We want to add a ceiling clothes airer to the range: a rack that hangs over the room and is wound up and down with a crank on the wall. It's for people in flats with no tumble dryer and no floor space. Plan on 20,000 a year. It should cost us no more than about €30 to make, packed.

They need at least 4 m of hanging length, in a rack no bigger than 1.1 x 0.6 m and under 2 kg. A normal wash is 15 kg wet, and cranking that up should take no more than 40 N on the handle and 15 turns for the whole travel. The rack has to come down 800 mm. The crank sits 1 m below the ceiling, because there's usually a worktop underneath, and nothing on the wall may stick out more than 140 mm. People let go of cranks, so it must stay where it's left, at any height, dropping 15 mm at most, and it must hold 30 kg. Someone will also lean on the handle at either end of the travel with 100 N, and nothing may break.

Washing never goes on evenly. With 3 kg on an outside rail and nothing else, the empty rack must not tip, and a rail with 3 kg spread along it shouldn't sag more than 10 mm. The room is steamy, and neither rust nor grease may reach the laundry. Customers fit it themselves with 4.8 mm screws, into joists or 8 x 40 mm plugs. Whatever the rack hangs by will wear, so they must be able to replace it without taking the rack apart.

# The design

## What the loads come to

I take 15 kg of washing as 150 N. The rack adds 13 N, so 163 N hangs on the cords, and 313 N at 30 kg. Pulley friction should bring the winch line to about 200 N when lifting, an estimate to be tested.

Two cases pull against each other. The rack must weigh under 2 kg, yet its own weight is what stops it tipping and what brings it down empty.

## A rack heavy enough to stay level

Five rods at 110 mm pitch, each with 949 mm clear between two side bars, give 4.75 m of hanging length in 1,000 x 500 mm.

Each bar hangs on cords 160 mm either side of its middle. The outer rods lie at 220 mm, so a load there acts 60 mm outside the cords, and the rack tips at 160/60 = 2.7 times its own mass.

| Rods, 12.7 mm | Rack | Tips at | Result |
|---|---|---|---|
| Aluminium tube, 0.7 mm wall | 0.69 kg | 1.8 kg | tips too early |
| Solid steel | 5.3 kg | 14 kg | too heavy |
| Steel tube, 0.7 mm wall | 1.36 kg | 3.6 kg | chosen |

With 3 kg spread along it, 31.5 N with its own weight, the steel tube sags 5 x 31.5 N x 949³ / (384 x 210,000 x 477) = 3.5 mm.

The bars are 25.4 mm aluminium tube. Each rod end presses into a TPU retainer that snaps into the bar, so no joint is welded. A cord's knot and grommet drop through a keyhole in the bar's top wall and are then pulled home, so a cord changes without opening the rack.

## Four cords, one line, one lock

| Choice | Sized at the brief's limits | Result |
|---|---|---|
| Wind all four cords on one drum | about 9 turns of 3 mm cord each; in two layers, four lanes need some 72 mm of drum, and the grip would stand about 178 mm off the wall | over 140 mm |
| Join the cords at a ring, wind one line | drum 15.5 mm over its flanges | chosen |
| Hold with a hand-released pawl | the hand carries 21 N all the way down; if it slips, the rack falls | fails the 15 mm drop |
| Hold with a 20:1 worm | 107 mm per drum turn / 20 = 5 mm per crank turn, 150 turns | over 15 turns |
| Hold with a wrap spring on a ratchet wheel | about 10 turns, locks by itself | chosen |

The cords run over four ceiling pulleys and four wall pulleys down to the ring, and the winch draws the ring down. Each pulley is turned into its cord's plane. The sheaves are 18 mm across the cord's centreline, six cord diameters, with 0.8 mm total side play, so a 3 mm cord cannot slip in beside them.

## Gearing the crank

The 2 mm wire rope winds in two layers on a 30 mm barrel, the outer at 18 mm radius. Driven directly by a 100 mm crank, 200 N would need 200 x 18 / 100 = 36 N before any winch friction, too close to 40 N. Gears of 24 and 33 teeth bring it to 26 N, or about 30 N with friction. One turn winds in 2π x 17 x 24/33 = 78 mm, so 800 mm takes 10.3 turns.

## Letting go safely

A ratchet wheel runs loose on the crank shaft, and a pawl lets it turn only in the lifting direction. A square-wire spring is wound tight on its 17 mm hub. The load pulls the pinion back against one end of the spring, which tightens the coil on the stopped hub. Cranked down, a dog on the driver pushes the other end, the coil opens and slips, and the load follows the hand.

At 30 kg the lock carries 313 N x 18 mm x 24/33 = 4.1 N·m. I estimate that the greased hub grips to about 9.5 N·m.

## Ends of travel under a full hand

At the top, a button swaged on the rope lands on a steel bar between the frame plates. A hand's 100 N puts 100 x 100 / (18 x 24/33) = 764 N there, about a third of the rope's breaking load.

At the bottom, a lug on the pinion meets one on the drum gear. With 24 and 33 teeth the same teeth meet only once in 11 crank turns, so the lugs pass each other through all 10.3. Two turns of rope then remain on the drum, and the line cannot wind on backwards, where the lock would not hold. At the top stop, full hand force puts 10 N·m / 18 mm = 556 N on a gear tooth, so the gears are steel. At the bottom the lugs meet at most 7.5 mm beside the line of centres and take more than that; their load is still to be worked out.

## Making 20,000 at the cost aim

At €30 a set of machined gears and lock pieces is out of reach. They are pressed and sintered to shape, and only the ratchet's hub is ground. That rules out undercuts and asks for few levels. Two stamped plates on four pillars make the frame, and the housing is only a cover.

| Pieces | Material | Process and what it asks |
|---|---|---|
| Side bars, rods | aluminium 6063, mild steel | sawn stock tube, bars drilled; powder coated |
| Retainers, stop sleeve; end caps; grommets | TPU; LDPE; PA6 | moulded; small barbs and lead-ins |
| Sheaves, bushes, line guard | acetal | moulded; cored, with running play |
| Drum | PA6-GF30 | moulded with two slides; bore reamed |
| Housing, grip | ABS | moulded; drafted, even walls |
| Yokes, bracket, plates | steel DC01 | stamped; painted or zinc plated |
| Gears, driver, ratchet, pawl, stop bar | sintered steel | hardened, blackened, oiled |
| Crank shaft; pillars, rivets, pins | 23MnB4; C10C | cold headed; plated |
| Lock spring; pawl spring | spring steel; stainless 301 | coiled wire |
| Crank | zinc | die-cast, cored and ribbed, painted |

Bought: polyester cord, stainless rope with its fittings swaged on, welded ring, screws, nuts, yoke rivets and E-clips.

## Order of assembly

1. Rivet pillars to the base plate; fit the rear bush.
2. Thread the stop sleeve onto the rope, hook the rope into the drum, wind two spare turns, and fit drum and gear on their pillar.
3. Mesh the pinion lug to lug; stack shaft, driver, ratchet with spring, and front bush; grease.
4. Fit line guard, stop bar and the inner plate with its pawl; wind the line in.
5. Rivet yokes and sheaves to the wall bracket; press the rack together.
6. On site, aim and screw the ceiling yokes, then pin in their sheaves. Screw up bracket and winch; fit housing and crank.
7. Pull the cords' knots home in the bars, reeve the cords, level the rack and hitch them to the ring.

## Check against the brief

| Target | Verdict |
|---|---|
| 4 m of hanging length in 1.1 x 0.6 m | met: 4.75 m in 1.00 x 0.50 m |
| Rack under 2 kg | met: 1.36 kg |
| 800 mm down | **missed**: near bar 761 mm, far bar 788 mm |
| 40 N with 15 kg | to be tested; about 30 N estimated |
| 15 turns | met: 10.3 |
| Crank 1 m below the ceiling | met: 995 mm |
| 140 mm off the wall | met: 121 mm at the grip |
| Stays put, drops 15 mm at most | to be tested; about 10 mm estimated, for a crank let go at rest; how far one let go while lowering runs on has yet to be calculated |
| Holds 30 kg | to be tested; needs a friction coefficient of at least 0.055 on the greased hub |
| 100 N at either stop | to be tested, once the load on the bottom lugs is worked out |
| Level with 3 kg on an outer rail | met: 3.6 kg |
| Sag of 10 mm | met: 3.5 mm |
| No rust or grease on laundry | coated rack, enclosed winch; to be tested in steam |
| 4.8 mm screws | they fit: ten, all in 5.2 or 5.5 mm holes; their hold in joists and plugs at 30 kg is not shown, and needs a sum for each fixing |
| Hanging parts replaceable | met: each cord by its keyhole; a new winch line means opening the winch, not the rack; ceiling sheaves unclip, wall sheaves change with their bracket |
| €30 | not costed; stock tube, stampings and sintered pieces serve it, but it must be priced, with packing, before release |

The missed travel comes from the winch's height. The ring moves 800 mm and ends level with the wall pulleys, where the cords fan out: for the near bar √(806² + 46²) − √(6² + 46²) = 761 mm. Over the last 100 mm the cords, the outer two first, also rub the sides of their pulleys, and over about 140 mm once the rack is moved out as below. They also lie so flat at the ring there that the empty rack's 13 N may not draw the line out; that pull must be worked out for the new layout. Before release the winch must sit about 150 mm lower and pay out 810 mm, if the buyer allows a crank 1.15 m below the ceiling, or else be laid out anew to draw the ring down that much farther; either way the cords must be tried for rubbing.

At the bottom the near bar hangs within a few millimetres of the grip's path, where it can strike the cranking hand. Before release the rack must be moved farther from the wall, with the near bar about 250 mm off it, so that bar and washing come down clear of the hand, and the cords' run down to the ring must be worked out anew for that place. The model does not yet have this change or the one to the winch.

The lock spring's loaded end is the other weak spot. I estimate about 1,200 MPa there at 30 kg, and that it begins to set at about 37 kg. Both figures are for a still load. The jerk of a falling load being caught comes on top and must be calculated before release; if it goes beyond what 37 kg puts on the spring, the wire must be thicker.

design.py (build123d, millimetres) builds the pieces and their assembly, and ends with product, the parts list, where each made piece names the folder of its shop programs. Its other words: bodies: what moves as one, the first standing still; joins: how the copies of a body hold; joints: a tree, each at 0 in the pose drawn; holds_by: the pair that keeps a setting, or hand, or load; stops: copies that meet at the end of a range; couples: gears, screws, belts and cables; followers: pushed along until they touch; springs: their two ends; cables: drawn only; order: each copy with the way it comes from, and how far; show: about six seconds of the product at work; stands: false if it is held, hung or bolted down; mounted: what a wall, door or bench holds; in_place: wound, tied or threaded where it sits; carries: the load of its use; yearly: how many are made in a year; spec: the ratings, loads, sizes and flows of such a product. Part 1 of 2:

FILE: design.py
"""Ceiling clothes airer: a five-rod rack on four cords, lifted by a geared wall winch with a wrap-spring lock."""

from math import acos, asin, atan2, cos, degrees, hypot, pi, radians, sin, sqrt, tan

from build123d import *


# Room
CEILING_Z, WALL_X = 1105, 622
RACK_Z, BRACKET_Z, CRANK_Z = 995, 1070, 110
STROKE = 800  # of the ring, between the winch's two stops; the drum has room for 1200
LOAD, HAND = 150, 100  # newtons: the washing, and a hand's full force on the grip

# Fits
PLAY = 0.2  # running fits, off the shaft
TIGHT, SQUEEZE = 0.08, 0.4  # press fits, of hard and of soft pieces
DRAFT, EDGE, POCKET_R = 1, 0.5, 1

# Rack
RACK_L, RACK_W = 1000, 500
BAR, ROD_D = 25.4, 12.7
BAR_R, CAP_T = 1, 2
RODS, ROD_PITCH = 5, 110
CORDS, CORD_D, CORD_Y = 4, 3, 160
# Steel rods bring the rack to 1.36 kg, which keeps it level with 3.6 kg on an outer rod alone
BAR_WALL, ROD_WALL, ROD_L = 1.2, 0.7, 995
PLUG, PLUG_R, PLUG_WALL = 19, 2.5, 1.6  # of the end caps
FINS, FIN_PITCH, FIN_T, FIN_OVER = 3, 3.5, 1, 0.6
RETAINER_HOLE, STUB_HOLE = 15.5, 6.5  # in the bar's near and far wall
BARB, BARB_Z, BARB_L = 0.5, 1.5, 3
GROMMET_HOLE, GROMMET_BORE, GROMMET_L = 6.5, 3.5, 2.5
GROMMET_FLANGE, GROMMET_T, KNOT_D = 12, 1.5, 8
KNOT_HOLE, KNOT_OFF = 13, 9  # with the grommet's hole a keyhole, whose neck passes only the cord

# Pulleys and wall bracket
YOKE_W, YOKE_GAP, AXLE_DROP = 18, 12, 20
SHEAVE_D, SHEAVE_W = 22, 11.2
RIVET_HEAD, TAIL_HEAD, RIVET_HEAD_H = 7.5, 6, 1
BRACKET_L, BRACKET_LEG, BRACKET_FIX_Z = 125, 30, 18
GUIDE_PITCH, GUIDE_OFF = 35, 22
YOKE_T, YOKE_BEND = 1.21, 0.8  # 18 gauge
BRACKET_T, BRACKET_R = 1.9, 2  # 14 gauge
YOKE_HOLE = 5.2  # for a ceiling screw or a rivet
PIN_HOLE, TAIL_HOLE = 5.5, 4.2  # for shouldered rivets and pins
CLIP_GROOVE, CLIP_GROOVE_W, CLIP_D, CLIP_T, CLIP_EDGE = 3.2, 0.65, 7, 0.6, 1.2  # DIN 6799 E-clip
SHEAVE_ROOT, SHEAVE_RIM, SHEAVE_HUB, SHEAVE_WEB = 15, 1.6, 8.7, 2.4
SCREW_D, SCREW_L, FIXING_HOLE = 4.8, 45, 5.5  # wall and ceiling screws, for a joist or an 8 x 40 plug

# Junction of cords and line, from the top of the stop bar
SLEEVE_D, SLEEVE_L = 11.5, 21
RING_BORE, RING_WIRE, RING_TURN = 22, 3.5, 12
LINE_D, FERRULE_D, FERRULE_L = 2, 5, 12
BUTTON_D, BUTTON_L = 6.5, 8  # the top stop, swaged on under the eye; a full hand puts 760 N on it

# Winch: x to the user's right, y up, z out of the wall, from the crank's axis
HOUSING_W, HOUSING_H, HOUSING_D = 96, 98, 36.5
HOUSING_Y, HOUSING_R = 24, 3
HOUSING_SCREWS = [(0, 59), (0, -13)]
PAD_W, PAD_H, PAD_D, LINE_OFF = 30, 6, 29, 20
BOSS_D, BOSS_L = 17, 13
WALL, LINE_SLOT = 2, 15
SEAT_D, SEAT_H = 7, 1  # on the clinch nuts, to clear the frame screws
CLINCH_D, CLINCH_H, CLINCH_HOLE, CLINCH_SHANK = 6.35, 1.5, 4.22, 1.38  # M3 self-clinching nut

# Winch frame and shaft
PLATE_T, PLATE_R = 1.9, 4  # 14 gauge
INNER_W, INNER_H = 62, 91.5
EAR_W, EAR_H, EAR_R = 18, 4, 1.5  # on top of the base plate
FIXING_EDGE = 6  # to the four wall screws
PILLARS = [(-23, -11), (23, -11), (-23, 59)]
PILLAR_L, PILLAR_HOLE, PILLAR_SINK = 29, 5.1, 6.8
SPIGOT_HOLE, SPIGOT_L = 6, 1.6  # by which the pillars set the inner plate
STOP_Y, STOP_W, STOP_T, STOP_STEP = 70, 20, 3.5, 16  # stop bar: its top, and its two tiers
STOP_TAB, GUIDE_SLOT = 5, 3
BORE, END_PLAY, SHAFT_Z = 10, 0.2, 0.5
BUSH_HOLE, BUSH_HOLE_R, BUSH_FLANGE, BUSH_T = 13, 3.5, 17, 3
HEXAGON = 12  # across the flats of the shaft's collar
SQUARE, SQUARE_R, SQUARE_L = 7, 1, 12  # 7 mm crank square
TAP_D, TAP_L, TAP_DRILL, TAP_DRILL_L = 4, 7.5, 3.3, 9.5  # M4, in the shaft and the pillars

# Gears and drum: one turn of the crank lifts 78 mm, and 15 kg take about 30 N
MODULE, PRESSURE_ANGLE, BACKLASH = 1.5, 20, 0.3
PINION_TEETH, DRUM_TEETH = 24, 33  # the same teeth meet only once in 11 turns of the crank
LUG_GAPS, LUG_H, LUG_RELIEF, LUG_WALL = 2, 3.5, 1.1, 1.6  # the bottom stop: a lug on each gear
PINION_W, GEAR_HOLE = 5.5, 6
KEY_D, KEY_W, KEY_PLAY, KEY_SEAT = 24, 3, 0.3, 27
DRUM_BORE, DRUM_HUB = 8, 13
DRUM_WALL, DRUM_RIBS, RIB = 2.5, 6, 1.5
BARREL_D, BARREL_W, DRUM_FLANGE = 30, 10.5, 42  # two layers of five turns, and room for a third
SPARE_TURNS, ANCHOR_R, ANCHOR_SLOT = 2, 16.5, 2.5
GUARD_T, GUARD_GAP, GUARD_PEG_R = 1.5, 0.5, 15
WINDOW_W, WINDOW_AT = 14, 145  # where the line leaves the guard

# Lock: a wrap spring on the hub of a ratchet wheel
RATCHET_D, RATCHET_ROOT, RATCHET_TEETH, RATCHET_T = 32, 27, 14, 2.5
TOOTH_AT = 89  # degrees: the pawl has just dropped behind this tooth
LOCK_HUB, LOCK_HUB_L, LOCK_STEP, LOCK_STEP_L = 17, 12, 21, 1.7
LOCK_WIRE, LOCK_WIRE_R = 2, 0.2  # square spring wire, and its corners
LOCK_PITCH, LOCK_TURNS = 2.1, 4.65  # it works with 40 degrees more or less of wrap
TANG_L = 1.5  # trimmed after the bend, to pass the drum gear's lug
LOCK_PRELOAD = 60  # degrees wound tighter than it sits, 0.7 under the hub's diameter
LOCK_D, FINGER_W, FINGER_GAP, TONGUE_H, TONGUE_ARC = 31, 3.6, 0.5, 6.5, 195
DRIVER_D, DRIVER_T, ARM_ARC = 20, 3, 60
DOG_AT, DOG_ARC, DOG_H = 42.5, 11, 12.5  # it meets a tang after 43 degrees to lower and 13 to lift
PAWL_AT = (-23, 17)
PAWL_R, PAWL_T, PAWL_LIFT = 4.5, 3, 9
ARBOR_D, ARBOR_L, ARBOR_HEAD = 6.5, 4.5, 9.5  # of the pawl pin
PAWL_WIRE, PAWL_COIL_R, PAWL_PITCH, PAWL_TURNS = 0.7, 4, 0.8, 4
PAWL_LEG, PAWL_HOOK, PAWL_PRELOAD = 35, 3, 45

# Crank
CRANK_R = 100
HUB_D, HUB_L, HUB_Z = 15, 18.5, 51.5
END_BOSS_L, END_BOSS_R = 14, 2
ARM_W, ARM_H, ARM_END_W, ARM_END_H = 14, 11.5, 12, 9.5
ARM_FRONT, ARM_EDGE = 16, 1.5
GRIP_L, GRIP_D, GRIP_NECK, GRIP_NECK_Z = 50, 19.5, 12.5, 6
ARM_WALL, ARM_RIBS, ARM_RIB_PITCH, ARM_RIB_ANGLE = 2.5, 8, 9.5, 30
GRIP_BORE, PIN_SEAT, PIN_THREAD_L, NUT_FLATS = 8, 5, 9, 8
PIN_RECESS, PIN_HEAD_H, PIN_KEY, PIN_KEY_L = 14, 4, 4, 3
CRANK_HOLE, CRANK_SEAT, GRIP_HOLE = 4.5, 9.5, 5.3  # for M4 and M5
GRIP_PLAY = 0.4  # at each end, and round the head

# What follows from these
BAR_X, BAR_L, BAR_IN = (RACK_L - BAR) / 2, RACK_W - 2 * CAP_T, BAR - 2 * BAR_WALL
ROD_YS = [(i - (RODS - 1) / 2) * ROD_PITCH for i in range(RODS)]
ROD_IN = BAR - (RACK_L - ROD_L) / 2
KNOT_Z = -GROMMET_T - sqrt(KNOT_D**2 - GROMMET_BORE**2) / 2
YOKE_OUT, CORD_R = YOKE_GAP + 2 * YOKE_T, (SHEAVE_ROOT + CORD_D) / 2
BASE_W, BASE_H = HOUSING_W - 2 * WALL - 1, HOUSING_H - 2 * WALL - 1
WINCH_FIXINGS = [(i * (BASE_W / 2 - FIXING_EDGE), HOUSING_Y + j * (BASE_H / 2 - FIXING_EDGE)) for i in (-1, 1) for j in (-1, 1)]
PAD_TOP, PILLAR_D = HOUSING_Y + HOUSING_H / 2 + PAD_H, DRUM_BORE - PLAY
SLEEVE_IN = PAD_TOP - STOP_Y
RING_R = (RING_BORE + RING_WIRE) / 2
RING_Z = SLEEVE_IN + SLEEVE_L + PLAY + RING_WIRE / 2 + RING_R
STOP_SLOT = (STOP_TAB + 2 * EDGE, STOP_T + 0.3, EDGE)
BACK_SLOT = (0, STOP_Y - STOP_T + STOP_SLOT[1] / 2)
FRONT_SLOTS = [(side * (STOP_W - STOP_TAB) / 2, BACK_SLOT[1] - STOP_T) for side in (-1, 1)]
GEAR_CENTRES, RATIO = MODULE * (PINION_TEETH + DRUM_TEETH) / 2, PINION_TEETH / DRUM_TEETH
WIND_R, BARREL_Z = BARREL_D / 2 + LINE_D, LINE_OFF - PLATE_T - BARREL_W / 2
CRANK_RANGE = degrees(STROKE / WIND_R) / RATIO
MESH = degrees(acos(WIND_R / GEAR_CENTRES))  # the line leaves the drum plumb under its guide
DRUM_AT = (WIND_R, GEAR_CENTRES * sin(radians(MESH)))
DRUM_END, GUARD_PEG_AT = PILLAR_L - GUARD_T - 2 * END_PLAY, (DRUM_AT[0], DRUM_AT[1] - GUARD_PEG_R)
WOUND_W = LINE_D * (SPARE_TURNS + STROKE / (2 * pi * WIND_R)) / 2  # in two layers
PINION_Z = PLATE_T + BUSH_T + END_PLAY
GEAR_FACE, DRIVER_Z = PINION_Z + PINION_W - PLATE_T, PINION_Z + PINION_W + END_PLAY
RATCHET_Z = DRIVER_Z + DRIVER_T + END_PLAY
INNER_Z = PLATE_T + PILLAR_L
FRONT_Z = INNER_Z + PLATE_T + CLINCH_H + SEAT_H + WALL
SLOT_Z = LINE_OFF - FRONT_Z + HOUSING_D
SQUARE_Z, SHAFT_END, ARM_PARTING = HUB_Z - 1, HUB_Z + SQUARE_L, ARM_FRONT - ARM_EDGE
COIL_R, TANG = (LOCK_HUB + LOCK_WIRE) / 2, 2 * LOCK_WIRE
FINGER_R, PAWL_SEAT = COIL_R + (LOCK_WIRE + FINGER_W) / 2 + FINGER_GAP, PAWL_T + 2 * END_PLAY


def polar(radius, angle, z=0):
    return Vector(radius * cos(radians(angle)), radius * sin(radians(angle)), z)


def lean(depth, angle=DRAFT):
    """How far a drafted wall leans over its depth."""
    return depth * tan(radians(angle))


def half_section(*points):
    """The (radius, z) outline of a round piece."""
    with BuildSketch(Plane.XZ) as outline:
        Polygon(*points, align=None)
    return outline.sketch


def stepped(z, *steps):
    """The (radius, z) corners of a pin that rises from z in (diameter, length) steps."""
    points = [(0, z)]
    for diameter, length in steps:
        points += [(diameter / 2, z), (diameter / 2, z := z + length)]
    return [*points, (0, z)]


def pocketed(sketch, mouth, depth):
    """Mould cores that narrow from their mouth, with rounded floors."""
    with BuildPart() as cores:
        extrude(mouth * sketch, depth, dir=mouth.z_dir)
    tapered = [core.draft(core.faces().filter_by(Plane.XY, reverse=True), mouth, DRAFT) for core in cores.solids()]
    return [core.fillet(EDGE, core.faces().sort_by(Axis(mouth.origin, mouth.z_dir))[-1].edges()) for core in tapered]


def gear(teeth):
    """Involute spur gear, 20 degrees, with a tooth on +x."""
    pitch = MODULE * teeth / 2
    base, root, tip = pitch * cos(radians(PRESSURE_ANGLE)), pitch - 1.25 * MODULE, pitch + MODULE

    def involute(radius):
        angle = acos(min(base / radius, 1))
        return degrees(tan(angle) - angle)

    half = degrees((pi * MODULE - BACKLASH) / (4 * pitch)) + involute(pitch)
    radii = [root - 0.5, *(base + (tip - base) * i / 5 for i in range(6))]
    with BuildSketch() as tooth:
        with BuildLine():
            flanks = [Spline(*[polar(r, side * (half - involute(r))) for r in radii]) for side in (-1, 1)]
            Line(flanks[0] @ 0, flanks[1] @ 0)
            ThreePointArc(flanks[0] @ 1, (tip, 0), flanks[1] @ 1)
        make_face()
    with BuildSketch() as wheel:
        Circle(root)
        with PolarLocations(0, teeth):
            add(tooth.sketch)
        fillet([v for v in wheel.vertices() if abs(hypot(v.X, v.Y) - root) < 0.01], 0.3 * MODULE)
    return wheel.sketch


def stop_gear(teeth, width, first):
    """A gear whose lug bridges the gaps after the tooth at angle `first`. The lug's flat faces +x, on the pitch circle."""
    pitch, outline = MODULE * teeth / 2, Rot(Z=first) * gear(teeth)
    with BuildSketch() as lug:
        Polygon((0, 0), polar(2 * pitch, first), polar(2 * pitch, first + LUG_GAPS * 360 / teeth), align=None)
        Circle(pitch + MODULE, mode=Mode.INTERSECT)
        Rectangle(2 * pitch, 2 * pitch, mode=Mode.INTERSECT)
        Circle(pitch - 1.25 * MODULE - LUG_WALL, mode=Mode.SUBTRACT)
    with BuildPart() as wheel:
        extrude(outline, width, dir=(0, 0, 1))
        extrude(lug.sketch & outline, width + LUG_RELIEF, dir=(0, 0, 1))
        extrude(Pos(Z=width + LUG_RELIEF) * lug.sketch, LUG_H - LUG_RELIEF, dir=(0, 0, 1))
    return wheel.part


# Rack


def make_side_bar():
    with BuildPart() as bar:
        with BuildSketch(Plane.XZ):
            RectangleRounded(BAR, BAR, BAR_R)
            Rectangle(BAR_IN, BAR_IN, mode=Mode.SUBTRACT)
        extrude(amount=BAR_L / 2, both=True)
        for hole, side in ((RETAINER_HOLE, 1), (STUB_HOLE, -1)):
            with BuildSketch(Plane.YZ), GridLocations(ROD_PITCH, 0, RODS, 1):
                Circle(hole / 2)
            extrude(amount=side * BAR, mode=Mode.SUBTRACT)
        for hole, y in ((GROMMET_HOLE, CORD_Y), (KNOT_HOLE, CORD_Y + KNOT_OFF)):
            with BuildSketch(), GridLocations(0, 2 * y, 1, 2):
                Circle(hole / 2)
            extrude(amount=BAR, mode=Mode.SUBTRACT)
    return bar.part


def make_rod():
    with BuildPart() as rod:
        with BuildSketch(Plane.YZ):
            Circle(ROD_D / 2)
            Circle(ROD_D / 2 - ROD_WALL, mode=Mode.SUBTRACT)
        extrude(amount=ROD_L / 2, both=True)
    return rod.part


def make_rod_retainer():
    # A cup with a stub in the bar's far wall and a barb behind the near one; the rod stretches it and locks the barb
    neck, end = (RETAINER_HOLE + TIGHT) / 2, BAR - BAR_WALL
    with BuildPart() as retainer:
        revolve(half_section((0, 0), (neck, 0), (neck, BARB_Z), (neck + BARB, BARB_Z), (neck + BARB, BARB_Z + 1),
                             (neck, BARB_Z + BARB_L), (neck - lean(end), end), (0, end)), Axis.Z)
        revolve(half_section(*stepped(end, (STUB_HOLE + TIGHT, BAR_WALL + EDGE))), Axis.Z)
        chamfer(retainer.edges().group_by(Axis.Z)[-1], EDGE)
        with BuildSketch():
            Circle((ROD_D - SQUEEZE) / 2)
        extrude(amount=ROD_IN, mode=Mode.SUBTRACT)
        chamfer(retainer.edges().group_by(Axis.Z)[0].sort_by(SortBy.LENGTH)[0], EDGE)
    return retainer.part


def make_end_cap():
    with BuildPart() as cap:
        with BuildSketch():
            RectangleRounded(BAR, BAR, BAR_R)
        extrude(amount=-CAP_T)
        fillet(cap.edges().group_by(Axis.Z)[0], EDGE)
        # Hollow plug with three fins that the tube bends back
        with BuildSketch():
            RectangleRounded(PLUG, PLUG, PLUG_R)
        extrude(amount=FINS * FIN_PITCH)
        for i in range(1, FINS + 1):
            with BuildSketch(Plane.XY.offset(i * FIN_PITCH - FIN_T)):
                RectangleRounded(BAR_IN + FIN_OVER, BAR_IN + FIN_OVER, PLUG_R)
            extrude(amount=FIN_T)
            lead = cap.faces().filter_by_position(Axis.Z, i * FIN_PITCH - 0.1, i * FIN_PITCH + 0.1)[0]
            chamfer(lead.outer_wire().edges(), FIN_T / 2)
        with BuildSketch(mode=Mode.PRIVATE) as hollow:
            RectangleRounded(PLUG - 2 * PLUG_WALL, PLUG - 2 * PLUG_WALL, POCKET_R)
        add(pocketed(hollow.sketch, -Plane.XY.offset(FINS * FIN_PITCH), FINS * FIN_PITCH), mode=Mode.SUBTRACT)
    return cap.part


def make_grommet():
    # Drops through the keyhole with the cord's knot, which then draws it up into its seat
    with BuildPart() as grommet:
        revolve(half_section(*stepped(-GROMMET_T, (GROMMET_FLANGE, GROMMET_T), (GROMMET_HOLE + TIGHT, GROMMET_L))), Axis.Z)
        chamfer(grommet.edges().group_by(Axis.Z)[-1], 0.6)
        Hole(GROMMET_BORE / 2)
    return grommet.part


# Pulleys


def make_yoke():
    with BuildPart() as yoke:
        with BuildSketch(Plane.XZ):
            Rectangle(YOKE_W, AXLE_DROP, align=(Align.CENTER, Align.MAX))
            with Locations((0, -AXLE_DROP)):
                Circle(YOKE_W / 2)
        extrude(amount=YOKE_OUT / 2, both=True)
        fillet(yoke.edges().filter_by(Axis.X).group_by(Axis.Z)[-1], YOKE_BEND + YOKE_T)
        with BuildSketch(Plane.YZ), Locations((0, -YOKE_T)):
            RectangleRounded(YOKE_GAP, 2 * AXLE_DROP, YOKE_BEND, align=(Align.CENTER, Align.MAX))
        extrude(amount=YOKE_W, both=True, mode=Mode.SUBTRACT)
        for hole, side in ((PIN_HOLE, 1), (TAIL_HOLE, -1)):
            with BuildSketch(Plane.XZ), Locations((0, -AXLE_DROP)):
                Circle(hole / 2)
            extrude(amount=side * YOKE_OUT, mode=Mode.SUBTRACT)
        with BuildSketch():
            Circle(YOKE_HOLE / 2)
        extrude(amount=-YOKE_T, mode=Mode.SUBTRACT)
    return yoke.part


def make_sheave():
    rim, root, face, hub = SHEAVE_D / 2, SHEAVE_ROOT / 2, SHEAVE_W / 2, SHEAVE_HUB / 2
    with BuildPart() as sheave:
        Cylinder(rim, SHEAVE_W)
        with BuildSketch(Plane.XZ):
            with BuildLine():
                bed = CenterArc((root + 0.6 * CORD_D, 0), 0.6 * CORD_D, 135, 90)
                Polyline(bed @ 1, (rim, SHEAVE_RIM - face), (rim, face - SHEAVE_RIM), bed @ 0)
            make_face()
        revolve(axis=Axis.Z, mode=Mode.SUBTRACT)
        with BuildSketch(Plane.XZ) as cores:  # both faces are cored
            Polygon((hub, face), (hub + lean(face), SHEAVE_WEB / 2), (root - SHEAVE_RIM, SHEAVE_WEB / 2),
                    (rim - SHEAVE_WEB, face), align=None)
            fillet(cores.vertices().group_by(Axis.Y)[0], EDGE)
            mirror(about=Plane.XZ)
        revolve(axis=Axis.Z, mode=Mode.SUBTRACT)
        Hole(PIN_HOLE / 2)
    return sheave.part


def make_sheave_rivet():
    # Its shoulder keeps the cheeks off the sheave when the tail is upset
    with BuildPart() as rivet:
        revolve(half_section(*stepped(-YOKE_OUT - RIVET_HEAD_H, (RIVET_HEAD, RIVET_HEAD_H), (PIN_HOLE - PLAY, YOKE_T + YOKE_GAP),
                                      (TAIL_HOLE, YOKE_T), (TAIL_HEAD, RIVET_HEAD_H))), Axis.Z)
        ends = rivet.edges().filter_by(GeomType.CIRCLE).sort_by(Axis.Z)
        fillet([ends[0], ends[-1]], EDGE)
    return rivet.part


def make_sheave_pin():
    # A ceiling yoke is aimed and screwed tight first; its sheave then goes in on this pin, behind an E-clip
    tail = TAIL_HOLE - PLAY
    with BuildPart() as pin:
        revolve(half_section(*stepped(-YOKE_OUT - RIVET_HEAD_H, (RIVET_HEAD, RIVET_HEAD_H), (PIN_HOLE - PLAY, YOKE_T + YOKE_GAP),
                                      (tail, YOKE_T + END_PLAY), (CLIP_GROOVE, CLIP_GROOVE_W), (tail, CLIP_EDGE))), Axis.Z)
        ends = pin.edges().filter_by(GeomType.CIRCLE).sort_by(Axis.Z)
        fillet([ends[0], ends[-1]], EDGE)
    return pin.part


def make_wall_bracket():
    with BuildPart() as bracket:
        with BuildSketch(Plane.XZ) as angle:
            Polygon((0, 0), (0, BRACKET_LEG), (-BRACKET_T, BRACKET_LEG), (-BRACKET_T, BRACKET_T), (-BRACKET_LEG, BRACKET_T),
                    (-BRACKET_LEG, 0), align=None)
            fillet(angle.vertices().sort_by_distance((-BRACKET_T, BRACKET_T))[0], BRACKET_R)
            fillet(angle.vertices().sort_by_distance((0, 0))[0], BRACKET_R + BRACKET_T)
        extrude(amount=BRACKET_L / 2, both=True)
        fillet(bracket.edges().group_by(SortBy.LENGTH)[0], BRACKET_R)
        with Locations((-GUIDE_OFF, 0, 0)), GridLocations(0, GUIDE_PITCH, 1, CORDS):
            Hole(YOKE_HOLE / 2)
        with Locations(Plane.YZ.shift_origin((0, 0, BRACKET_FIX_Z))), GridLocations(2 * GUIDE_PITCH, 0, 2, 1):
            Hole(FIXING_HOLE / 2)
    return bracket.part


def make_stop_sleeve():
    outside, bore, top = SLEEVE_D / 2, (BUTTON_D - SQUEEZE) / 2, SLEEVE_IN + SLEEVE_L
    with BuildPart() as sleeve:
        # Stretched over the line's button; its tapered foot finds the housing's slot
        revolve(half_section((bore, 0), (BUTTON_D / 2 + EDGE, 0), (outside, SLEEVE_IN), (outside - lean(SLEEVE_L), top),
                             (RING_WIRE / 2 + LINE_D + PLAY, top), (bore, SLEEVE_IN)), Axis.Z)
        fillet(sleeve.edges().group_by(Axis.Z)[-1].sort_by(SortBy.LENGTH)[-1], 1)
    return sleeve.part

# Winch


def make_housing():
    with BuildPart() as housing:
        for inset, mode in ((0, Mode.ADD), (WALL, Mode.SUBTRACT)):
            with BuildPart(mode=mode) as box:
                with BuildSketch(), Locations((0, HOUSING_Y)):
                    RectangleRounded(HOUSING_W - 2 * inset, HOUSING_H - 2 * inset, HOUSING_R + 1 - inset)
                extrude(amount=HOUSING_D - inset, taper=DRAFT)
                fillet(box.edges().group_by(Axis.Z)[-1], HOUSING_R - inset)
                with BuildSketch(), Locations((0, PAD_TOP - inset)):
                    RectangleRounded(PAD_W - 2 * inset, 3 * PAD_H, HOUSING_R - inset, align=(Align.CENTER, Align.MAX))
                extrude(amount=PAD_D - inset, taper=DRAFT)
        nose = HOUSING_D + BOSS_L
        revolve(half_section((0, HOUSING_D), (BOSS_D / 2, HOUSING_D), (HUB_D / 2, nose), (0, nose)), Axis.Z)
        fillet(housing.edges(Select.LAST).filter_by(GeomType.CIRCLE).sort_by(Axis.Z)[0], 1)
        revolve(half_section((0, HOUSING_D - WALL), (BOSS_D / 2 - WALL, HOUSING_D - WALL), (HUB_D / 2 - WALL, nose), (0, nose)),
                Axis.Z, mode=Mode.SUBTRACT)
        with BuildSketch(Plane.XY.offset(HOUSING_D - WALL)), Locations(*HOUSING_SCREWS):
            Circle(SEAT_D / 2)
        extrude(amount=-SEAT_H)
        with Locations(*HOUSING_SCREWS):
            Hole(3.4 / 2)  # M3 clearance
        # The sleeve's slot is open to the rim, so that the housing goes on last
        with BuildSketch(Plane.XZ.offset(-PAD_TOP)):
            with BuildLine():
                end = CenterArc((0, SLOT_Z), LINE_SLOT / 2, 0, 180)
                Polyline(end @ 1, (-LINE_SLOT / 2 - lean(SLOT_Z), 0), (LINE_SLOT / 2 + lean(SLOT_Z), 0), end @ 0)
            make_face()
        extrude(amount=PAD_H, mode=Mode.SUBTRACT)
    return housing.part


def make_base_plate():
    # Lies flat on the wall, the pillars riveted flush
    with BuildPart() as plate:
        with BuildSketch() as outline, Locations((0, HOUSING_Y)):
            RectangleRounded(BASE_W, BASE_H, PLATE_R)
            Rectangle(EAR_W, BASE_H / 2 + EAR_H, align=(Align.CENTER, Align.MIN))
            fillet(outline.vertices().filter_by_position(Axis.X, -EAR_W, EAR_W), EAR_R)
        extrude(amount=PLATE_T)
        with BuildSketch():
            RectangleRounded(BUSH_HOLE, BUSH_HOLE, BUSH_HOLE_R)
            with Locations(BACK_SLOT):
                RectangleRounded(*STOP_SLOT)
        extrude(amount=PLATE_T, mode=Mode.SUBTRACT)
        with Locations(*WINCH_FIXINGS):
            Hole(FIXING_HOLE / 2)
        with Locations(*PILLARS, DRUM_AT), Locations(Rot(X=180)):
            CounterSinkHole(PILLAR_HOLE / 2, PILLAR_SINK / 2, counter_sink_angle=90)
    return plate.part


def make_inner_plate():
    # Carries the front bush, the pawl, the stop bar and the housing; it unscrews for a new line
    with BuildPart() as plate:
        with BuildSketch(), Locations((0, HOUSING_Y)):
            RectangleRounded(INNER_W, INNER_H, PLATE_R)
        extrude(amount=PLATE_T)
        with BuildSketch():
            RectangleRounded(BUSH_HOLE, BUSH_HOLE, BUSH_HOLE_R)
            with Locations(*FRONT_SLOTS):
                RectangleRounded(*STOP_SLOT)
        extrude(amount=PLATE_T, mode=Mode.SUBTRACT)
        with Locations(PAWL_AT, GUARD_PEG_AT):
            Hole(TAIL_HOLE / 2)
        with Locations(*HOUSING_SCREWS):
            Hole(CLINCH_HOLE / 2)
        with Locations(*PILLARS, DRUM_AT):
            Hole(SPIGOT_HOLE / 2)
    return plate.part


def make_pillar():
    # Riveted to the base plate and tapped for the inner plate; one of the four is the drum's axle
    with BuildPart() as pillar:
        revolve(half_section(*stepped(-PLATE_T, (PILLAR_HOLE, PLATE_T), (PILLAR_D, PILLAR_L), (SPIGOT_HOLE - PLAY, SPIGOT_L))), Axis.Z)
        revolve(half_section((0, -PLATE_T), (PILLAR_SINK / 2, -PLATE_T), (0, PILLAR_SINK / 2 - PLATE_T)), Axis.Z)
        with Locations((0, 0, PILLAR_L + SPIGOT_L)):
            Hole(TAP_D / 2, TAP_L)
            Hole(TAP_DRILL / 2, TAP_DRILL_L)
    return pillar.part


def make_stop_bar():
    # Bridges the plates over the gear, and takes the line's button at the top stop
    start = (Align.MIN, Align.CENTER)
    with BuildPart() as bar:
        with BuildSketch() as upper, Locations((PLAY, 0)):
            Rectangle(STOP_STEP, STOP_TAB, align=start)
            with Locations((PLATE_T, 0)):
                Rectangle(PILLAR_L - STOP_T, STOP_W, align=start)
            fillet(upper.vertices(), EDGE)
        extrude(amount=-STOP_T)
        with BuildSketch(Plane.XY.offset(-STOP_T)) as lower:
            with Locations((STOP_STEP, 0)):
                Rectangle(INNER_Z + PLATE_T - STOP_STEP, STOP_W, align=start)
            with Locations((INNER_Z - PLAY, 0)):
                Rectangle(STOP_W, STOP_W - 2 * STOP_TAB, align=start, mode=Mode.SUBTRACT)
            fillet(lower.vertices(), EDGE)
        extrude(amount=-STOP_T)
        # An open slot along the whole barrel: the line leads straight to the far pulleys, and so spools evenly
        with BuildSketch():
            SlotCenterPoint((INNER_Z, 0), (PLATE_T + BARREL_Z, 0), GUIDE_SLOT)
        extrude(amount=-2 * STOP_T, mode=Mode.SUBTRACT)
    return bar.part


def make_bush():
    # Flanged bearing of the crank shaft; its square neck keeps it from turning in the plate
    with BuildPart() as bush:
        with BuildSketch():
            Circle(BUSH_FLANGE / 2)
        extrude(amount=-BUSH_T)
        with BuildSketch():
            RectangleRounded(BUSH_HOLE - PLAY, BUSH_HOLE - PLAY, BUSH_HOLE_R)
        extrude(amount=PLATE_T)
        Hole(BORE / 2)
    return bush.part


def drum_groove(reach):
    """The room for the line between the drum's cheeks, which open by the draft."""
    barrel, cheek = BARREL_D / 2, BARREL_Z + BARREL_W
    return half_section((barrel, BARREL_Z), (barrel + reach, BARREL_Z - lean(reach)),
                        (barrel + reach, cheek + lean(reach)), (barrel, cheek))


def drum_key(play):
    """The six-armed star by which the gear turns the drum."""
    with BuildSketch() as key:
        Circle((DRUM_HUB + play) / 2)
        with PolarLocations(0, DRUM_RIBS // 2, angular_range=180):
            SlotOverall(KEY_D + play, KEY_W + play)
        fillet([v for v in key.vertices() if hypot(v.X, v.Y) < DRUM_HUB / 2 + 1], POCKET_R)
    return key.sketch


def make_drum():
    # Flanged spool, with the gear's key on its back and a slot into which the line's end is hooked
    back, front = BARREL_Z - DRUM_WALL, BARREL_Z + BARREL_W + DRUM_WALL
    with BuildPart() as drum:
        revolve(half_section(*stepped(GEAR_FACE, (KEY_SEAT, back - GEAR_FACE), (DRUM_FLANGE, front - back),
                                      (DRUM_HUB - 1, DRUM_END - front))), Axis.Z)
        revolve(drum_groove(BARREL_W), Axis.Z, mode=Mode.SUBTRACT)
        with BuildSketch(Plane.XY.offset(GEAR_FACE)):
            add(drum_key(0))
        extrude(amount=END_PLAY - GEAR_FACE)
        draft(drum.faces(Select.LAST).filter_by(Plane.XY, reverse=True), -Plane.XY.offset(GEAR_FACE), DRAFT / 2)
        with BuildSketch(mode=Mode.PRIVATE) as pockets:
            Circle(BARREL_D / 2 - DRUM_WALL)
            Circle(DRUM_HUB / 2, mode=Mode.SUBTRACT)
            with PolarLocations(BARREL_D / 4, DRUM_RIBS):
                Rectangle(BARREL_D / 2, RIB, mode=Mode.SUBTRACT)
            fillet(pockets.vertices(), POCKET_R)
        add(pocketed(pockets.sketch, -Plane.XY.offset(front), front - GEAR_FACE - DRUM_WALL), mode=Mode.SUBTRACT)
        Hole(DRUM_BORE / 2)
        with BuildSketch():
            SlotCenterPoint((0, DRUM_FLANGE / 2), (0, ANCHOR_R), ANCHOR_SLOT)
        extrude(amount=BARREL_Z, mode=Mode.SUBTRACT)
    return drum.part


def make_line_guard():
    # A cup close over the drum's flanges, pegged to the inner plate; it keeps slack turns out of gears and lock
    inside, floor = DRUM_FLANGE / 2 + GUARD_GAP, DRUM_END + END_PLAY
    outside, top, slope = inside + GUARD_T, floor + GUARD_T, lean(floor - BARREL_Z)
    with BuildPart() as guard:
        with BuildSketch(Plane.XZ) as cup:
            Polygon((0, floor), (inside, floor), (inside + slope, BARREL_Z), (outside - slope, BARREL_Z), (outside, top), (0, top),
                    align=None)
            fillet(cup.vertices().sort_by_distance((inside, floor))[0], EDGE)
        revolve(axis=Axis.Z)
        with BuildSketch(Plane.YZ.rotated((0, 0, WINDOW_AT))), Locations((0, BARREL_Z)):
            Trapezoid(WINDOW_W, BARREL_W + EDGE, 90 - 2 * DRAFT, align=(Align.CENTER, Align.MIN))
        extrude(amount=outside, mode=Mode.SUBTRACT)
        with BuildSketch(Plane.XY.offset(top)), Locations((0, -GUARD_PEG_R)):
            Circle((TAIL_HOLE - 2 * PLAY) / 2)
        extrude(amount=END_PLAY + PLATE_T)
        Hole(DRUM_BORE / 2)
    return guard.part


def make_drum_gear():
    # Steel, as nylon teeth would break at the stops; any of its holes traps the line's end stop
    with BuildPart() as wheel:
        add(stop_gear(DRUM_TEETH, GEAR_FACE - END_PLAY, 0))
        with PolarLocations(ANCHOR_R, DRUM_RIBS, 90):
            Hole(GEAR_HOLE / 2)
        extrude(drum_key(KEY_PLAY), GEAR_FACE, dir=(0, 0, 1), mode=Mode.SUBTRACT)
    return wheel.part


def make_crank_shaft():
    # The hexagon collar turns the driver and keeps the shaft in; the square takes the crank
    with BuildPart() as shaft:
        revolve(half_section(*stepped(SHAFT_Z, (BORE - PLAY, SQUARE_Z - SHAFT_Z))), Axis.Z)
        chamfer(shaft.edges().group_by(Axis.Z)[0], 0.3)
        with BuildSketch(Plane.XY.offset(DRIVER_Z)):
            RegularPolygon((HEXAGON - PLAY) / 2, 6, major_radius=False)
        extrude(amount=DRIVER_T)
        with BuildSketch(Plane.XY.offset(SQUARE_Z)):
            RectangleRounded(SQUARE - PLAY / 2, SQUARE - PLAY / 2, SQUARE_R)
        extrude(amount=SHAFT_END - SQUARE_Z)
        with Locations((0, 0, SHAFT_END)):
            Hole(TAP_D / 2, TAP_L)
            Hole(TAP_DRILL / 2, TAP_DRILL_L)
    return shaft.part


def finger(start, arc):
    """A round-ended finger that passes outside the lock spring's coil and meets its tangs."""
    with BuildSketch() as outline:
        with BuildLine():
            middle = CenterArc((0, 0), FINGER_R, start, arc)
        SlotArc(middle, FINGER_W)
    return outline.sketch


def make_pinion():
    # The driver's arm lies in the gap of the C-shaped tongue, whose end pulls the lock spring tight
    crook, room = COIL_R + TANG, TANG - (LOCK_WIRE + FINGER_W) / 2
    tongue_at = degrees(acos((crook**2 + FINGER_R**2 - room**2) / (2 * crook * FINGER_R)))
    with BuildPart() as pinion:
        # Its lug meets the drum gear's, flat on flat, when the stroke is paid out and the spare turns are left
        add(Rot(Z=MESH - CRANK_RANGE) * stop_gear(PINION_TEETH, PINION_W, -(LUG_GAPS + 0.5) * 360 / PINION_TEETH))
        with BuildSketch(Plane.XY.offset(PINION_W)):
            add(finger(tongue_at, -TONGUE_ARC))
        extrude(amount=TONGUE_H)
        Hole(BORE / 2)
    return pinion.part


def make_driver():
    # The arm turns the pinion to lift; the dog pushes the lock spring open to lower
    with BuildPart() as driver:
        with BuildSketch() as arm:
            Polygon((0, 0), polar(LOCK_D, DOG_AT - ARM_ARC / 2), polar(LOCK_D, DOG_AT + ARM_ARC / 2), align=None)
            Circle(LOCK_D / 2, mode=Mode.INTERSECT)
            Circle(DRIVER_D / 2)
            fillet([v for v in arm.vertices() if v.Y > 1], 1)
            RegularPolygon(HEXAGON / 2, 6, major_radius=False, mode=Mode.SUBTRACT)
            fillet(arm.vertices(Select.LAST), EDGE)
        extrude(amount=DRIVER_T)
        with BuildSketch(Plane.XY.offset(DRIVER_T)):
            add(finger(DOG_AT, DOG_ARC))
        extrude(amount=DOG_H)
    return driver.part


def coil(radius, pitch, start, end):
    """A spring's turns between two angles, as short lengths of helix."""
    count = round(abs(end - start) / 90)
    step = (end - start) / count
    rise = pitch * abs(step) / 360
    length = Edge.make_helix(pitch, rise, radius, lefthand=step < 0)
    return [Pos(Z=i * rise) * Rot(Z=start + i * step) * length for i in range(count)]


def bent_wire(path, d):
    with BuildPart() as wire:
        with BuildSketch(path ^ 0):
            Circle(d / 2)
        sweep(path=path, clean=False)
    return wire.part


def make_lock_spring():
    # Left-handed wrap spring of square wire, with a tang turned out at each end
    path = coil(COIL_R, LOCK_PITCH, 0, -360 * LOCK_TURNS)
    for end, along in ((path[0] @ 0, -(path[0] % 0)), (path[-1] @ 1, path[-1] % 1)):
        out = Vector(end.X, end.Y).normalized()
        bend = TangentArc(end, end + TANG * (along + out), tangent=along)
        path += [bend, Line(bend @ 1, bend @ 1 + TANG_L * out)]
    wire = Wire(path)
    with BuildPart() as spring:
        with BuildSketch(Plane(wire @ 0, x_dir=(0, 0, 1), z_dir=wire % 0)):
            RectangleRounded(LOCK_WIRE, LOCK_WIRE, LOCK_WIRE_R)
        sweep(path=wire, binormal=Pos(Z=1) * wire, clean=False)
    return spring.part


def make_ratchet_wheel():
    # Loose on the shaft, and held by the pawl while lowering; the lock spring grips its hub
    pitch = 360 / RATCHET_TEETH
    tooth = [(RATCHET_D / 2, -pitch / 8), (RATCHET_D / 2, 0), (RATCHET_ROOT / 2, 0)]
    with BuildPart() as wheel:
        revolve(half_section(*stepped(0, (LOCK_HUB, LOCK_HUB_L), (LOCK_STEP, LOCK_STEP_L))), Axis.Z)
        with BuildSketch(Plane.XY.offset(LOCK_HUB_L + LOCK_STEP_L)) as teeth:
            Polygon(*[polar(r, TOOTH_AT + a + i * pitch) for i in range(RATCHET_TEETH) for r, a in tooth], align=None)
            fillet(teeth.vertices(), 0.3)
            Circle(BUSH_FLANGE / 2 + EDGE, mode=Mode.SUBTRACT)
        extrude(amount=RATCHET_T)
        Hole(BORE / 2)
    return wheel.part


def make_pawl():
    # Pivots above the tooth's tangent, so that the load draws it in
    reach, toe = -PAWL_AT[0], RATCHET_ROOT / 2 + 0.2 - PAWL_AT[1]
    with BuildPart() as pawl:
        with BuildSketch() as outline:
            Polygon((0, -PAWL_R), (0.55 * reach, -0.5), (0.7 * reach, -0.5), (reach, toe), (reach, 1), (0.8 * reach, PAWL_R),
                    (0, PAWL_R), align=None)
            fillet([v for v in outline.vertices() if v.X > 0 and v.Y > toe + 1], 3)
            fillet(outline.vertices().sort_by_distance((reach, toe))[0], 0.4)
            Circle(PAWL_R)
            Circle(PIN_HOLE / 2, mode=Mode.SUBTRACT)
        extrude(amount=PAWL_T)
    return pawl.part


def make_pawl_pin():
    # Head, spring arbor, pawl seat and upset tail
    with BuildPart() as pin:
        revolve(half_section(*stepped(-PLATE_T - PAWL_SEAT - ARBOR_L - RIVET_HEAD_H, (ARBOR_HEAD, RIVET_HEAD_H), (ARBOR_D, ARBOR_L),
                                      (PIN_HOLE - PLAY, PAWL_SEAT), (TAIL_HOLE, PLATE_T), (TAIL_HEAD, RIVET_HEAD_H))), Axis.Z)
        ends = pin.edges().filter_by(GeomType.CIRCLE).sort_by(Axis.Z)
        fillet([ends[0], ends[-1]], EDGE)
    return pin.part


def pawl_spring_path():
    """The leg that leans on a pillar, the coil, and the leg that hooks over the pawl's back."""
    span, bend, up = PAWL_AT[1] - PILLARS[0][1], 2 * PAWL_WIRE, Vector(0, 0, 1)
    start = -degrees(asin((PAWL_COIL_R + (PILLAR_D + PAWL_WIRE) / 2) / span))
    turns = coil(PAWL_COIL_R, PAWL_PITCH, start, 360 * PAWL_TURNS + PAWL_LEG - 90)
    first, last, into, away = turns[0], turns[-1], polar(1, start + 90), polar(1, PAWL_LEG)
    corner = last @ 1 + away * (PAWL_R + PAWL_WIRE / 2 - (last @ 1).Y) / away.Y
    hook = TangentArc(corner - bend * away, corner + bend * up, tangent=away)
    return [Spline(first @ 0 - into * (span + 2), first @ 0, tangents=(into, first % 0)), *turns,
            Spline(last @ 1, hook @ 0, tangents=(last % 1, away)), hook, Line(hook @ 1, corner + PAWL_HOOK * up)]


def make_pawl_spring():
    # Torsion spring
    return bent_wire(Wire(pawl_spring_path()), PAWL_WIRE)


def crank_boss(back, edge):
    """A round end of the crank, drafted both ways from the parting line."""
    hub = HUB_D / 2
    with BuildPart() as boss:
        revolve(half_section((0, back), (hub - lean(ARM_PARTING - back), back), (hub, ARM_PARTING),
                             (hub - lean(HUB_L - ARM_PARTING), HUB_L), (0, HUB_L)), Axis.Z)
        fillet(boss.edges().group_by(Axis.Z)[0], edge)
        fillet(boss.edges().group_by(Axis.Z)[-1], 2 * EDGE)
    return boss.part


def make_crank():
    with BuildPart() as crank:
        with BuildSketch(Plane.XY.offset(ARM_PARTING)) as plan:
            Polygon((ARM_W / 2, 0), (-ARM_W / 2, 0), (-ARM_END_W / 2, -CRANK_R), (ARM_END_W / 2, -CRANK_R), align=None)
        extrude(amount=ARM_EDGE, taper=DRAFT)
        fillet(crank.edges().group_by(Axis.Z)[-1].sort_by(SortBy.LENGTH)[-2:], ARM_EDGE - 0.1)
        extrude(plan.sketch, -ARM_PARTING, taper=DRAFT)
        split(bisect_by=Plane((0, 0, ARM_FRONT - ARM_H), z_dir=(0, ARM_H - ARM_END_H, CRANK_R)))
        # Cored from the wall side, with zigzag ribs against twisting
        with BuildSketch(mode=Mode.PRIVATE) as pockets:
            wide, narrow, start = ARM_W / 2 - ARM_WALL, ARM_END_W / 2 - ARM_WALL, HUB_D / 2 + PLAY
            Polygon((wide, -start), (-wide, -start), (-narrow, start - CRANK_R), (narrow, start - CRANK_R), align=None)
            for i in range(ARM_RIBS):
                with Locations((0, (i - (ARM_RIBS - 1) / 2) * ARM_RIB_PITCH - CRANK_R / 2)):
                    Rectangle(2 * ARM_W, RIB, rotation=(-1) ** i * ARM_RIB_ANGLE, mode=Mode.SUBTRACT)
            fillet(pockets.vertices(), POCKET_R)
        add(pocketed(pockets.sketch, Plane.XY.offset(ARM_FRONT - ARM_H), ARM_H - ARM_WALL), mode=Mode.SUBTRACT)
        add([crank_boss(0, EDGE), Pos(Y=-CRANK_R) * crank_boss(HUB_L - END_BOSS_L, END_BOSS_R)])
        # Socket for the shaft's square
        with BuildSketch():
            RectangleRounded(SQUARE + PLAY, SQUARE + PLAY, SQUARE_R)
        extrude(amount=SQUARE_L, taper=DRAFT / 2, mode=Mode.SUBTRACT)
        # Seats for the M4 screw and for the grip pin, and a trap for its ISO 7040 M5 nut
        for y, hole, seat, depth in ((0, CRANK_HOLE, CRANK_SEAT, HUB_L - SQUARE_L - ARM_WALL),
                                     (-CRANK_R, GRIP_HOLE, GRIP_BORE + PLAY, PIN_SEAT)):
            with BuildSketch(Plane.XY.offset(HUB_L)), Locations((0, y)):
                Circle(seat / 2)
            extrude(amount=-depth, taper=DRAFT, mode=Mode.SUBTRACT)
            with Locations((0, y)):
                Hole(hole / 2)
        with BuildSketch(), Locations((0, -CRANK_R)):
            RegularPolygon(NUT_FLATS / 2 + PLAY, 6, major_radius=False)
        extrude(amount=HUB_L - PIN_SEAT - ARM_WALL, taper=DRAFT / 2, mode=Mode.SUBTRACT)
    return crank.part


def make_grip():
    floor = GRIP_L - PIN_HEAD_H - 2 * GRIP_PLAY
    with BuildPart() as grip:
        with BuildSketch(Plane.XZ) as outline:
            waist, swell, tip = (GRIP_NECK / 2, GRIP_NECK_Z), (GRIP_D / 2, GRIP_L - PIN_HEAD_H), (GRIP_D / 2, GRIP_L)
            Polygon((0, 0), (HUB_D / 2, 0), (HUB_D / 2, 1.5), waist, swell, tip, (0, GRIP_L), align=None)
            for corner, radius in ((waist, 15), (swell, 15), (tip, 1.5)):
                fillet(outline.vertices().sort_by_distance(corner)[0], radius)
        revolve(axis=Axis.Z)
        # It runs on the pin's shank at the neck and on the pin's head at the end
        revolve(half_section((0, 0), (GRIP_BORE / 2, 0), (GRIP_BORE / 2, GRIP_BORE), (PIN_RECESS / 2 - 0.8, floor),
                             (PIN_RECESS / 2, floor), (PIN_RECESS / 2 + lean(PIN_HEAD_H), GRIP_L), (0, GRIP_L)),
                Axis.Z, mode=Mode.SUBTRACT)
    return grip.part


def make_grip_pin():
    # Shoulder screw with an M5 end
    top = PIN_SEAT + GRIP_L
    with BuildPart() as pin:
        revolve(half_section(*stepped(-PIN_THREAD_L, (5, PIN_THREAD_L), (GRIP_BORE - PLAY, top - PIN_HEAD_H),
                                      (PIN_RECESS - GRIP_PLAY, PIN_HEAD_H))), Axis.Z)
        fillet(pin.edges().group_by(Axis.Z)[-1], EDGE)
        with BuildSketch(Plane.XY.offset(top)):
            RegularPolygon(PIN_KEY / 2, 6, major_radius=False)
        extrude(amount=-PIN_KEY_L, mode=Mode.SUBTRACT)
    return pin.part

# Bought parts


def make_pan_screw(d, length, head, height):
    with BuildPart() as screw:
        revolve(half_section(*stepped(-length, (d, length), (head, height))), Axis.Z)
        fillet(screw.edges().group_by(Axis.Z)[-1], height / 2)
        with BuildSketch(Plane.XY.offset(height)), PolarLocations(0, 2, angular_range=180):
            Rectangle(head / 2, d / 5)
        extrude(amount=-height / 2, mode=Mode.SUBTRACT)
    return screw.part


def make_button_screw(d, length, head, height, key):
    with BuildPart() as screw:
        revolve(half_section(*stepped(-length, (d, length), (head, height))), Axis.Z)
        fillet(screw.edges().group_by(Axis.Z)[-1], 0.9 * height)
        with BuildSketch(Plane.XY.offset(height)):
            RegularPolygon(key / 2, 6, major_radius=False)
        extrude(amount=-0.6 * height, mode=Mode.SUBTRACT)
    return screw.part


def make_yoke_rivet():
    grip = BRACKET_T + YOKE_T
    with BuildPart() as rivet:
        with Locations((0, 0, -1.7)):
            Sphere(4.7)
        split(bisect_by=Plane.XY)
        Cylinder(5 / 2, grip)
        mirror(about=Plane.XY.offset(-grip / 2))
    return rivet.part


def make_lock_nut():
    with BuildPart() as nut:
        with BuildSketch():
            RegularPolygon(NUT_FLATS / 2, 6, major_radius=False)
        extrude(amount=4.7)
        revolve(half_section(*stepped(4.7, (7, 1.5))), Axis.Z)
        Hole(5 / 2)
    return nut.part


def make_clinch_nut():
    with BuildPart() as nut:
        revolve(half_section(*stepped(-CLINCH_SHANK, (CLINCH_HOLE, CLINCH_SHANK), (CLINCH_D, CLINCH_H))), Axis.Z)
        Hole(3 / 2)
    return nut.part


def make_clip():
    with BuildPart() as clip:
        with BuildSketch():
            Circle(CLIP_D / 2)
            Circle(CLIP_GROOVE / 2, mode=Mode.SUBTRACT)
            Rectangle(CLIP_D, 0.85 * CLIP_GROOVE, align=(Align.MIN, Align.CENTER), mode=Mode.SUBTRACT)
        extrude(amount=CLIP_T)
    return clip.part


def make_ring():
    with BuildPart() as ring:
        Torus(RING_R, RING_WIRE / 2)
    return ring.part


def make_knot():
    """The cord's end: a stopper knot under the grommet, and its run up through it."""
    with BuildPart() as knot:
        Sphere(KNOT_D / 2)
        Cylinder(CORD_D / 2, GROMMET_L - KNOT_Z, align=(Align.CENTER, Align.CENTER, Align.MIN))
    return knot.part


def make_hitch():
    """The free ends of the four cords, tied round the top of the ring once they are reeved and the rack hangs level."""
    with BuildPart() as hitch:
        with Locations(*[Rot(X=16 * (i - (CORDS - 1) / 2)) for i in range(CORDS)]), Locations(Pos(Z=RING_R) * Rot(X=90)):
            Torus((RING_WIRE + CORD_D) / 2 + 0.02, CORD_D / 2)
        with Locations((0, 0, RING_R + RING_WIRE / 2 + CORD_D + 0.3)):
            Sphere(CORD_D)
            Torus(CORD_D, CORD_D / 2)
    return hitch.part


def make_line_eye():
    """The winch line's upper end: the stop button, and over it a loop round the ring, closed by a swaged ferrule."""
    loop, legs = (RING_WIRE + LINE_D) / 2 + 0.02, RING_Z - RING_R - BUTTON_L - FERRULE_L + 1
    with BuildPart() as eye:
        revolve(half_section(*stepped(0, (BUTTON_D, BUTTON_L), (FERRULE_D, FERRULE_L))), Axis.Z)
        with BuildLine() as path:
            bight = CenterArc((0, RING_Z - RING_R), loop, -7, 194)
            for end, way in ((0, -1), (1, 1)):
                Line(bight @ end, bight @ end + way * (bight % end) * legs)
        upright = Plane.XZ * path.wire()
        with BuildSketch(upright ^ 0):
            Circle(LINE_D / 2)
        sweep(path=upright)
    return eye.part


def make_winch_line():
    with BuildPart() as line:
        revolve(half_section(*stepped(BARREL_Z, (BARREL_D + 4 * LINE_D, WOUND_W))), Axis.Z)
        Hole(BARREL_D / 2)
        with Locations((0, ANCHOR_R, GEAR_FACE)):
            Cylinder(LINE_D / 2, DRUM_WALL + LINE_D, align=(Align.CENTER, Align.CENTER, Align.MIN))
            Cylinder(FERRULE_D / 2, FERRULE_L / 2, align=(Align.CENTER, Align.CENTER, Align.MAX))
    return line.part


# Places. Each cord has a ceiling pulley and a wall pulley, both turned into its plane.
WINCH = Plane((WALL_X, 0, CRANK_Z), x_dir=(0, -1, 0), z_dir=(-1, 0, 0)).location
DRUM = WINCH * Pos(*DRUM_AT, PLATE_T) * Rot(Z=MESH + 180 + RATIO * CRANK_RANGE)
PAWL_SPRING = WINCH * Pos(*PAWL_AT, INNER_Z - PAWL_SEAT - ARBOR_L + 0.5)
GRIP = WINCH * Pos(0, -CRANK_R, HUB_Z + HUB_L)
JUNCTION = Pos(WALL_X - LINE_OFF, 0, CRANK_Z + STOP_Y) * Rot(Z=RING_TURN)
BARS = [Pos(Z=RACK_Z) * Rot(Z=turn) * Pos(X=-BAR_X) for turn in (0, 180)]
ANCHORS = [Vector(x * BAR_X, y * CORD_Y, RACK_Z + BAR_IN / 2) for x, y in ((1, -1), (-1, -1), (-1, 1), (1, 1))]
GUIDES = [Vector(WALL_X - GUIDE_OFF, (i - (CORDS - 1) / 2) * GUIDE_PITCH, BRACKET_Z) for i in range(CORDS)]
HEADINGS = [Rot(Z=degrees(atan2(g.Y - a.Y, g.X - a.X))) for a, g in zip(ANCHORS, GUIDES)]
CEILING_YOKES = [Pos(a.X, a.Y, CEILING_Z) * heading * Pos(X=CORD_R) for a, heading in zip(ANCHORS, HEADINGS)]
WALL_YOKES = [Pos(g) * heading for g, heading in zip(GUIDES, HEADINGS)]
AXLES = [yoke * Pos(Z=-AXLE_DROP) * Rot(X=-90) for yoke in CEILING_YOKES + WALL_YOKES]

if __name__ == "__main__":
    bar, rod, retainer, cap, grommet = make_side_bar(), make_rod(), make_rod_retainer(), make_end_cap(), make_grommet()
    yoke, sheave, rivet, pin, clip = make_yoke(), make_sheave(), make_sheave_rivet(), make_sheave_pin(), make_clip()
    pillar, bush, knot, yoke_rivet = make_pillar(), make_bush(), make_knot(), make_yoke_rivet()
    fixing_screw, housing_screw = make_pan_screw(SCREW_D, SCREW_L, 9.1, 4), make_pan_screw(3, 6, 5.6, 2.4)
    frame_screw, clinch_nut, bracket = make_button_screw(TAP_D, 6, 7.6, 2.2, 2.5), make_clinch_nut(), Pos(WALL_X, 0, BRACKET_Z)
    assembly = Compound(children=[
        *[place * bar for place in BARS],  # Side bar
        *[Pos(0, y, RACK_Z) * rod for y in ROD_YS],  # Rod
        *[Pos(s * (BAR_X - BAR / 2), y, RACK_Z) * Rot(Y=90 * s) * retainer for s in (-1, 1) for y in ROD_YS],  # Rod retainer
        *[place * Pos(Y=s * BAR_L / 2) * Rot(X=90 * s) * cap for place in BARS for s in (-1, 1)],  # End cap
        *[Pos(a) * grommet for a in ANCHORS],  # Grommet
        *[Pos(a) * Pos(Z=KNOT_Z) * knot for a in ANCHORS],  # Cord knot
        *[place * yoke for place in CEILING_YOKES + WALL_YOKES],  # Yoke
        *[place * sheave for place in AXLES],  # Sheave
        *[place * Pos(Z=YOKE_OUT / 2) * rivet for place in AXLES[CORDS:]],  # Sheave rivet
        *[place * Pos(Z=YOKE_OUT / 2) * pin for place in AXLES[:CORDS]],  # Sheave pin
        *[place * Pos(Z=YOKE_OUT / 2 + END_PLAY) * clip for place in AXLES[:CORDS]],  # Pin clip
        *[place * Pos(Z=-YOKE_T) * Rot(X=180) * fixing_screw for place in CEILING_YOKES],  # Ceiling screw
        bracket * make_wall_bracket(),  # Wall bracket-1
        *[place * Pos(Z=BRACKET_T) * yoke_rivet for place in WALL_YOKES],  # Yoke rivet
        *[bracket * Pos(-BRACKET_T, s * GUIDE_PITCH, BRACKET_FIX_Z) * Rot(Y=-90) * fixing_screw for s in (-1, 1)],  # Wall screw
        *[WINCH * Pos(*at, PLATE_T) * fixing_screw for at in WINCH_FIXINGS],  # Wall screw
        JUNCTION * Pos(Z=RING_Z) * Rot(Y=90) * make_ring(),  # Ring-1
        JUNCTION * Pos(Z=RING_Z) * make_hitch(),  # Cord hitch-1
        JUNCTION * make_line_eye(),  # Line eye-1
        JUNCTION * make_stop_sleeve(),  # Stop sleeve-1
        WINCH * make_base_plate(),  # Base plate-1
        WINCH * Pos(Z=INNER_Z) * make_inner_plate(),  # Inner plate-1
        *[WINCH * Pos(*at, PLATE_T) * pillar for at in [*PILLARS, DRUM_AT]],  # Pillar
        *[WINCH * Pos(*at, INNER_Z + PLATE_T) * frame_screw for at in [*PILLARS, DRUM_AT]],  # Frame screw, thread lock
        WINCH * Pos(Z=PLATE_T) * Rot(X=180) * bush,  # Bush-1
        WINCH * Pos(Z=INNER_Z) * bush,  # Bush-2
        *[WINCH * Pos(*at, INNER_Z + PLATE_T) * clinch_nut for at in HOUSING_SCREWS],  # Clinch nut
        Pos(WALL_X, 0, CRANK_Z + STOP_Y) * Rot(Z=180) * make_stop_bar(),  # Stop bar-1
        DRUM * make_drum(),  # Drum-1
        DRUM * Pos(Z=END_PLAY) * make_drum_gear(),  # Drum gear-1
        DRUM * make_winch_line(),  # Winch line-1
        WINCH * Pos(*DRUM_AT, PLATE_T) * make_line_guard(),  # Line guard-1
        WINCH * make_crank_shaft(),  # Crank shaft-1
        WINCH * Pos(Z=PINION_Z) * make_pinion(),  # Pinion-1
        WINCH * Pos(Z=DRIVER_Z) * make_driver(),  # Driver-1
        WINCH * Pos(Z=RATCHET_Z + (LOCK_HUB_L - LOCK_PITCH * LOCK_TURNS) / 2) * make_lock_spring(),  # Lock spring-1
        WINCH * Pos(Z=RATCHET_Z) * make_ratchet_wheel(),  # Ratchet wheel-1
        WINCH * Pos(*PAWL_AT, INNER_Z - END_PLAY - PAWL_T) * make_pawl(),  # Pawl-1
        WINCH * Pos(*PAWL_AT, INNER_Z + PLATE_T) * make_pawl_pin(),  # Pawl pin-1
        PAWL_SPRING * make_pawl_spring(),  # Pawl spring-1
        WINCH * Pos(Z=FRONT_Z - HOUSING_D) * make_housing(),  # Housing-1
        *[WINCH * Pos(*at, FRONT_Z) * housing_screw for at in HOUSING_SCREWS],  # Housing screw
        WINCH * Pos(Z=HUB_Z) * make_crank(),  # Crank-1
        WINCH * Pos(Z=HUB_Z + SQUARE_L + ARM_WALL) * make_pan_screw(TAP_D, 8, 8, 3.1),  # Crank screw, thread lock-1
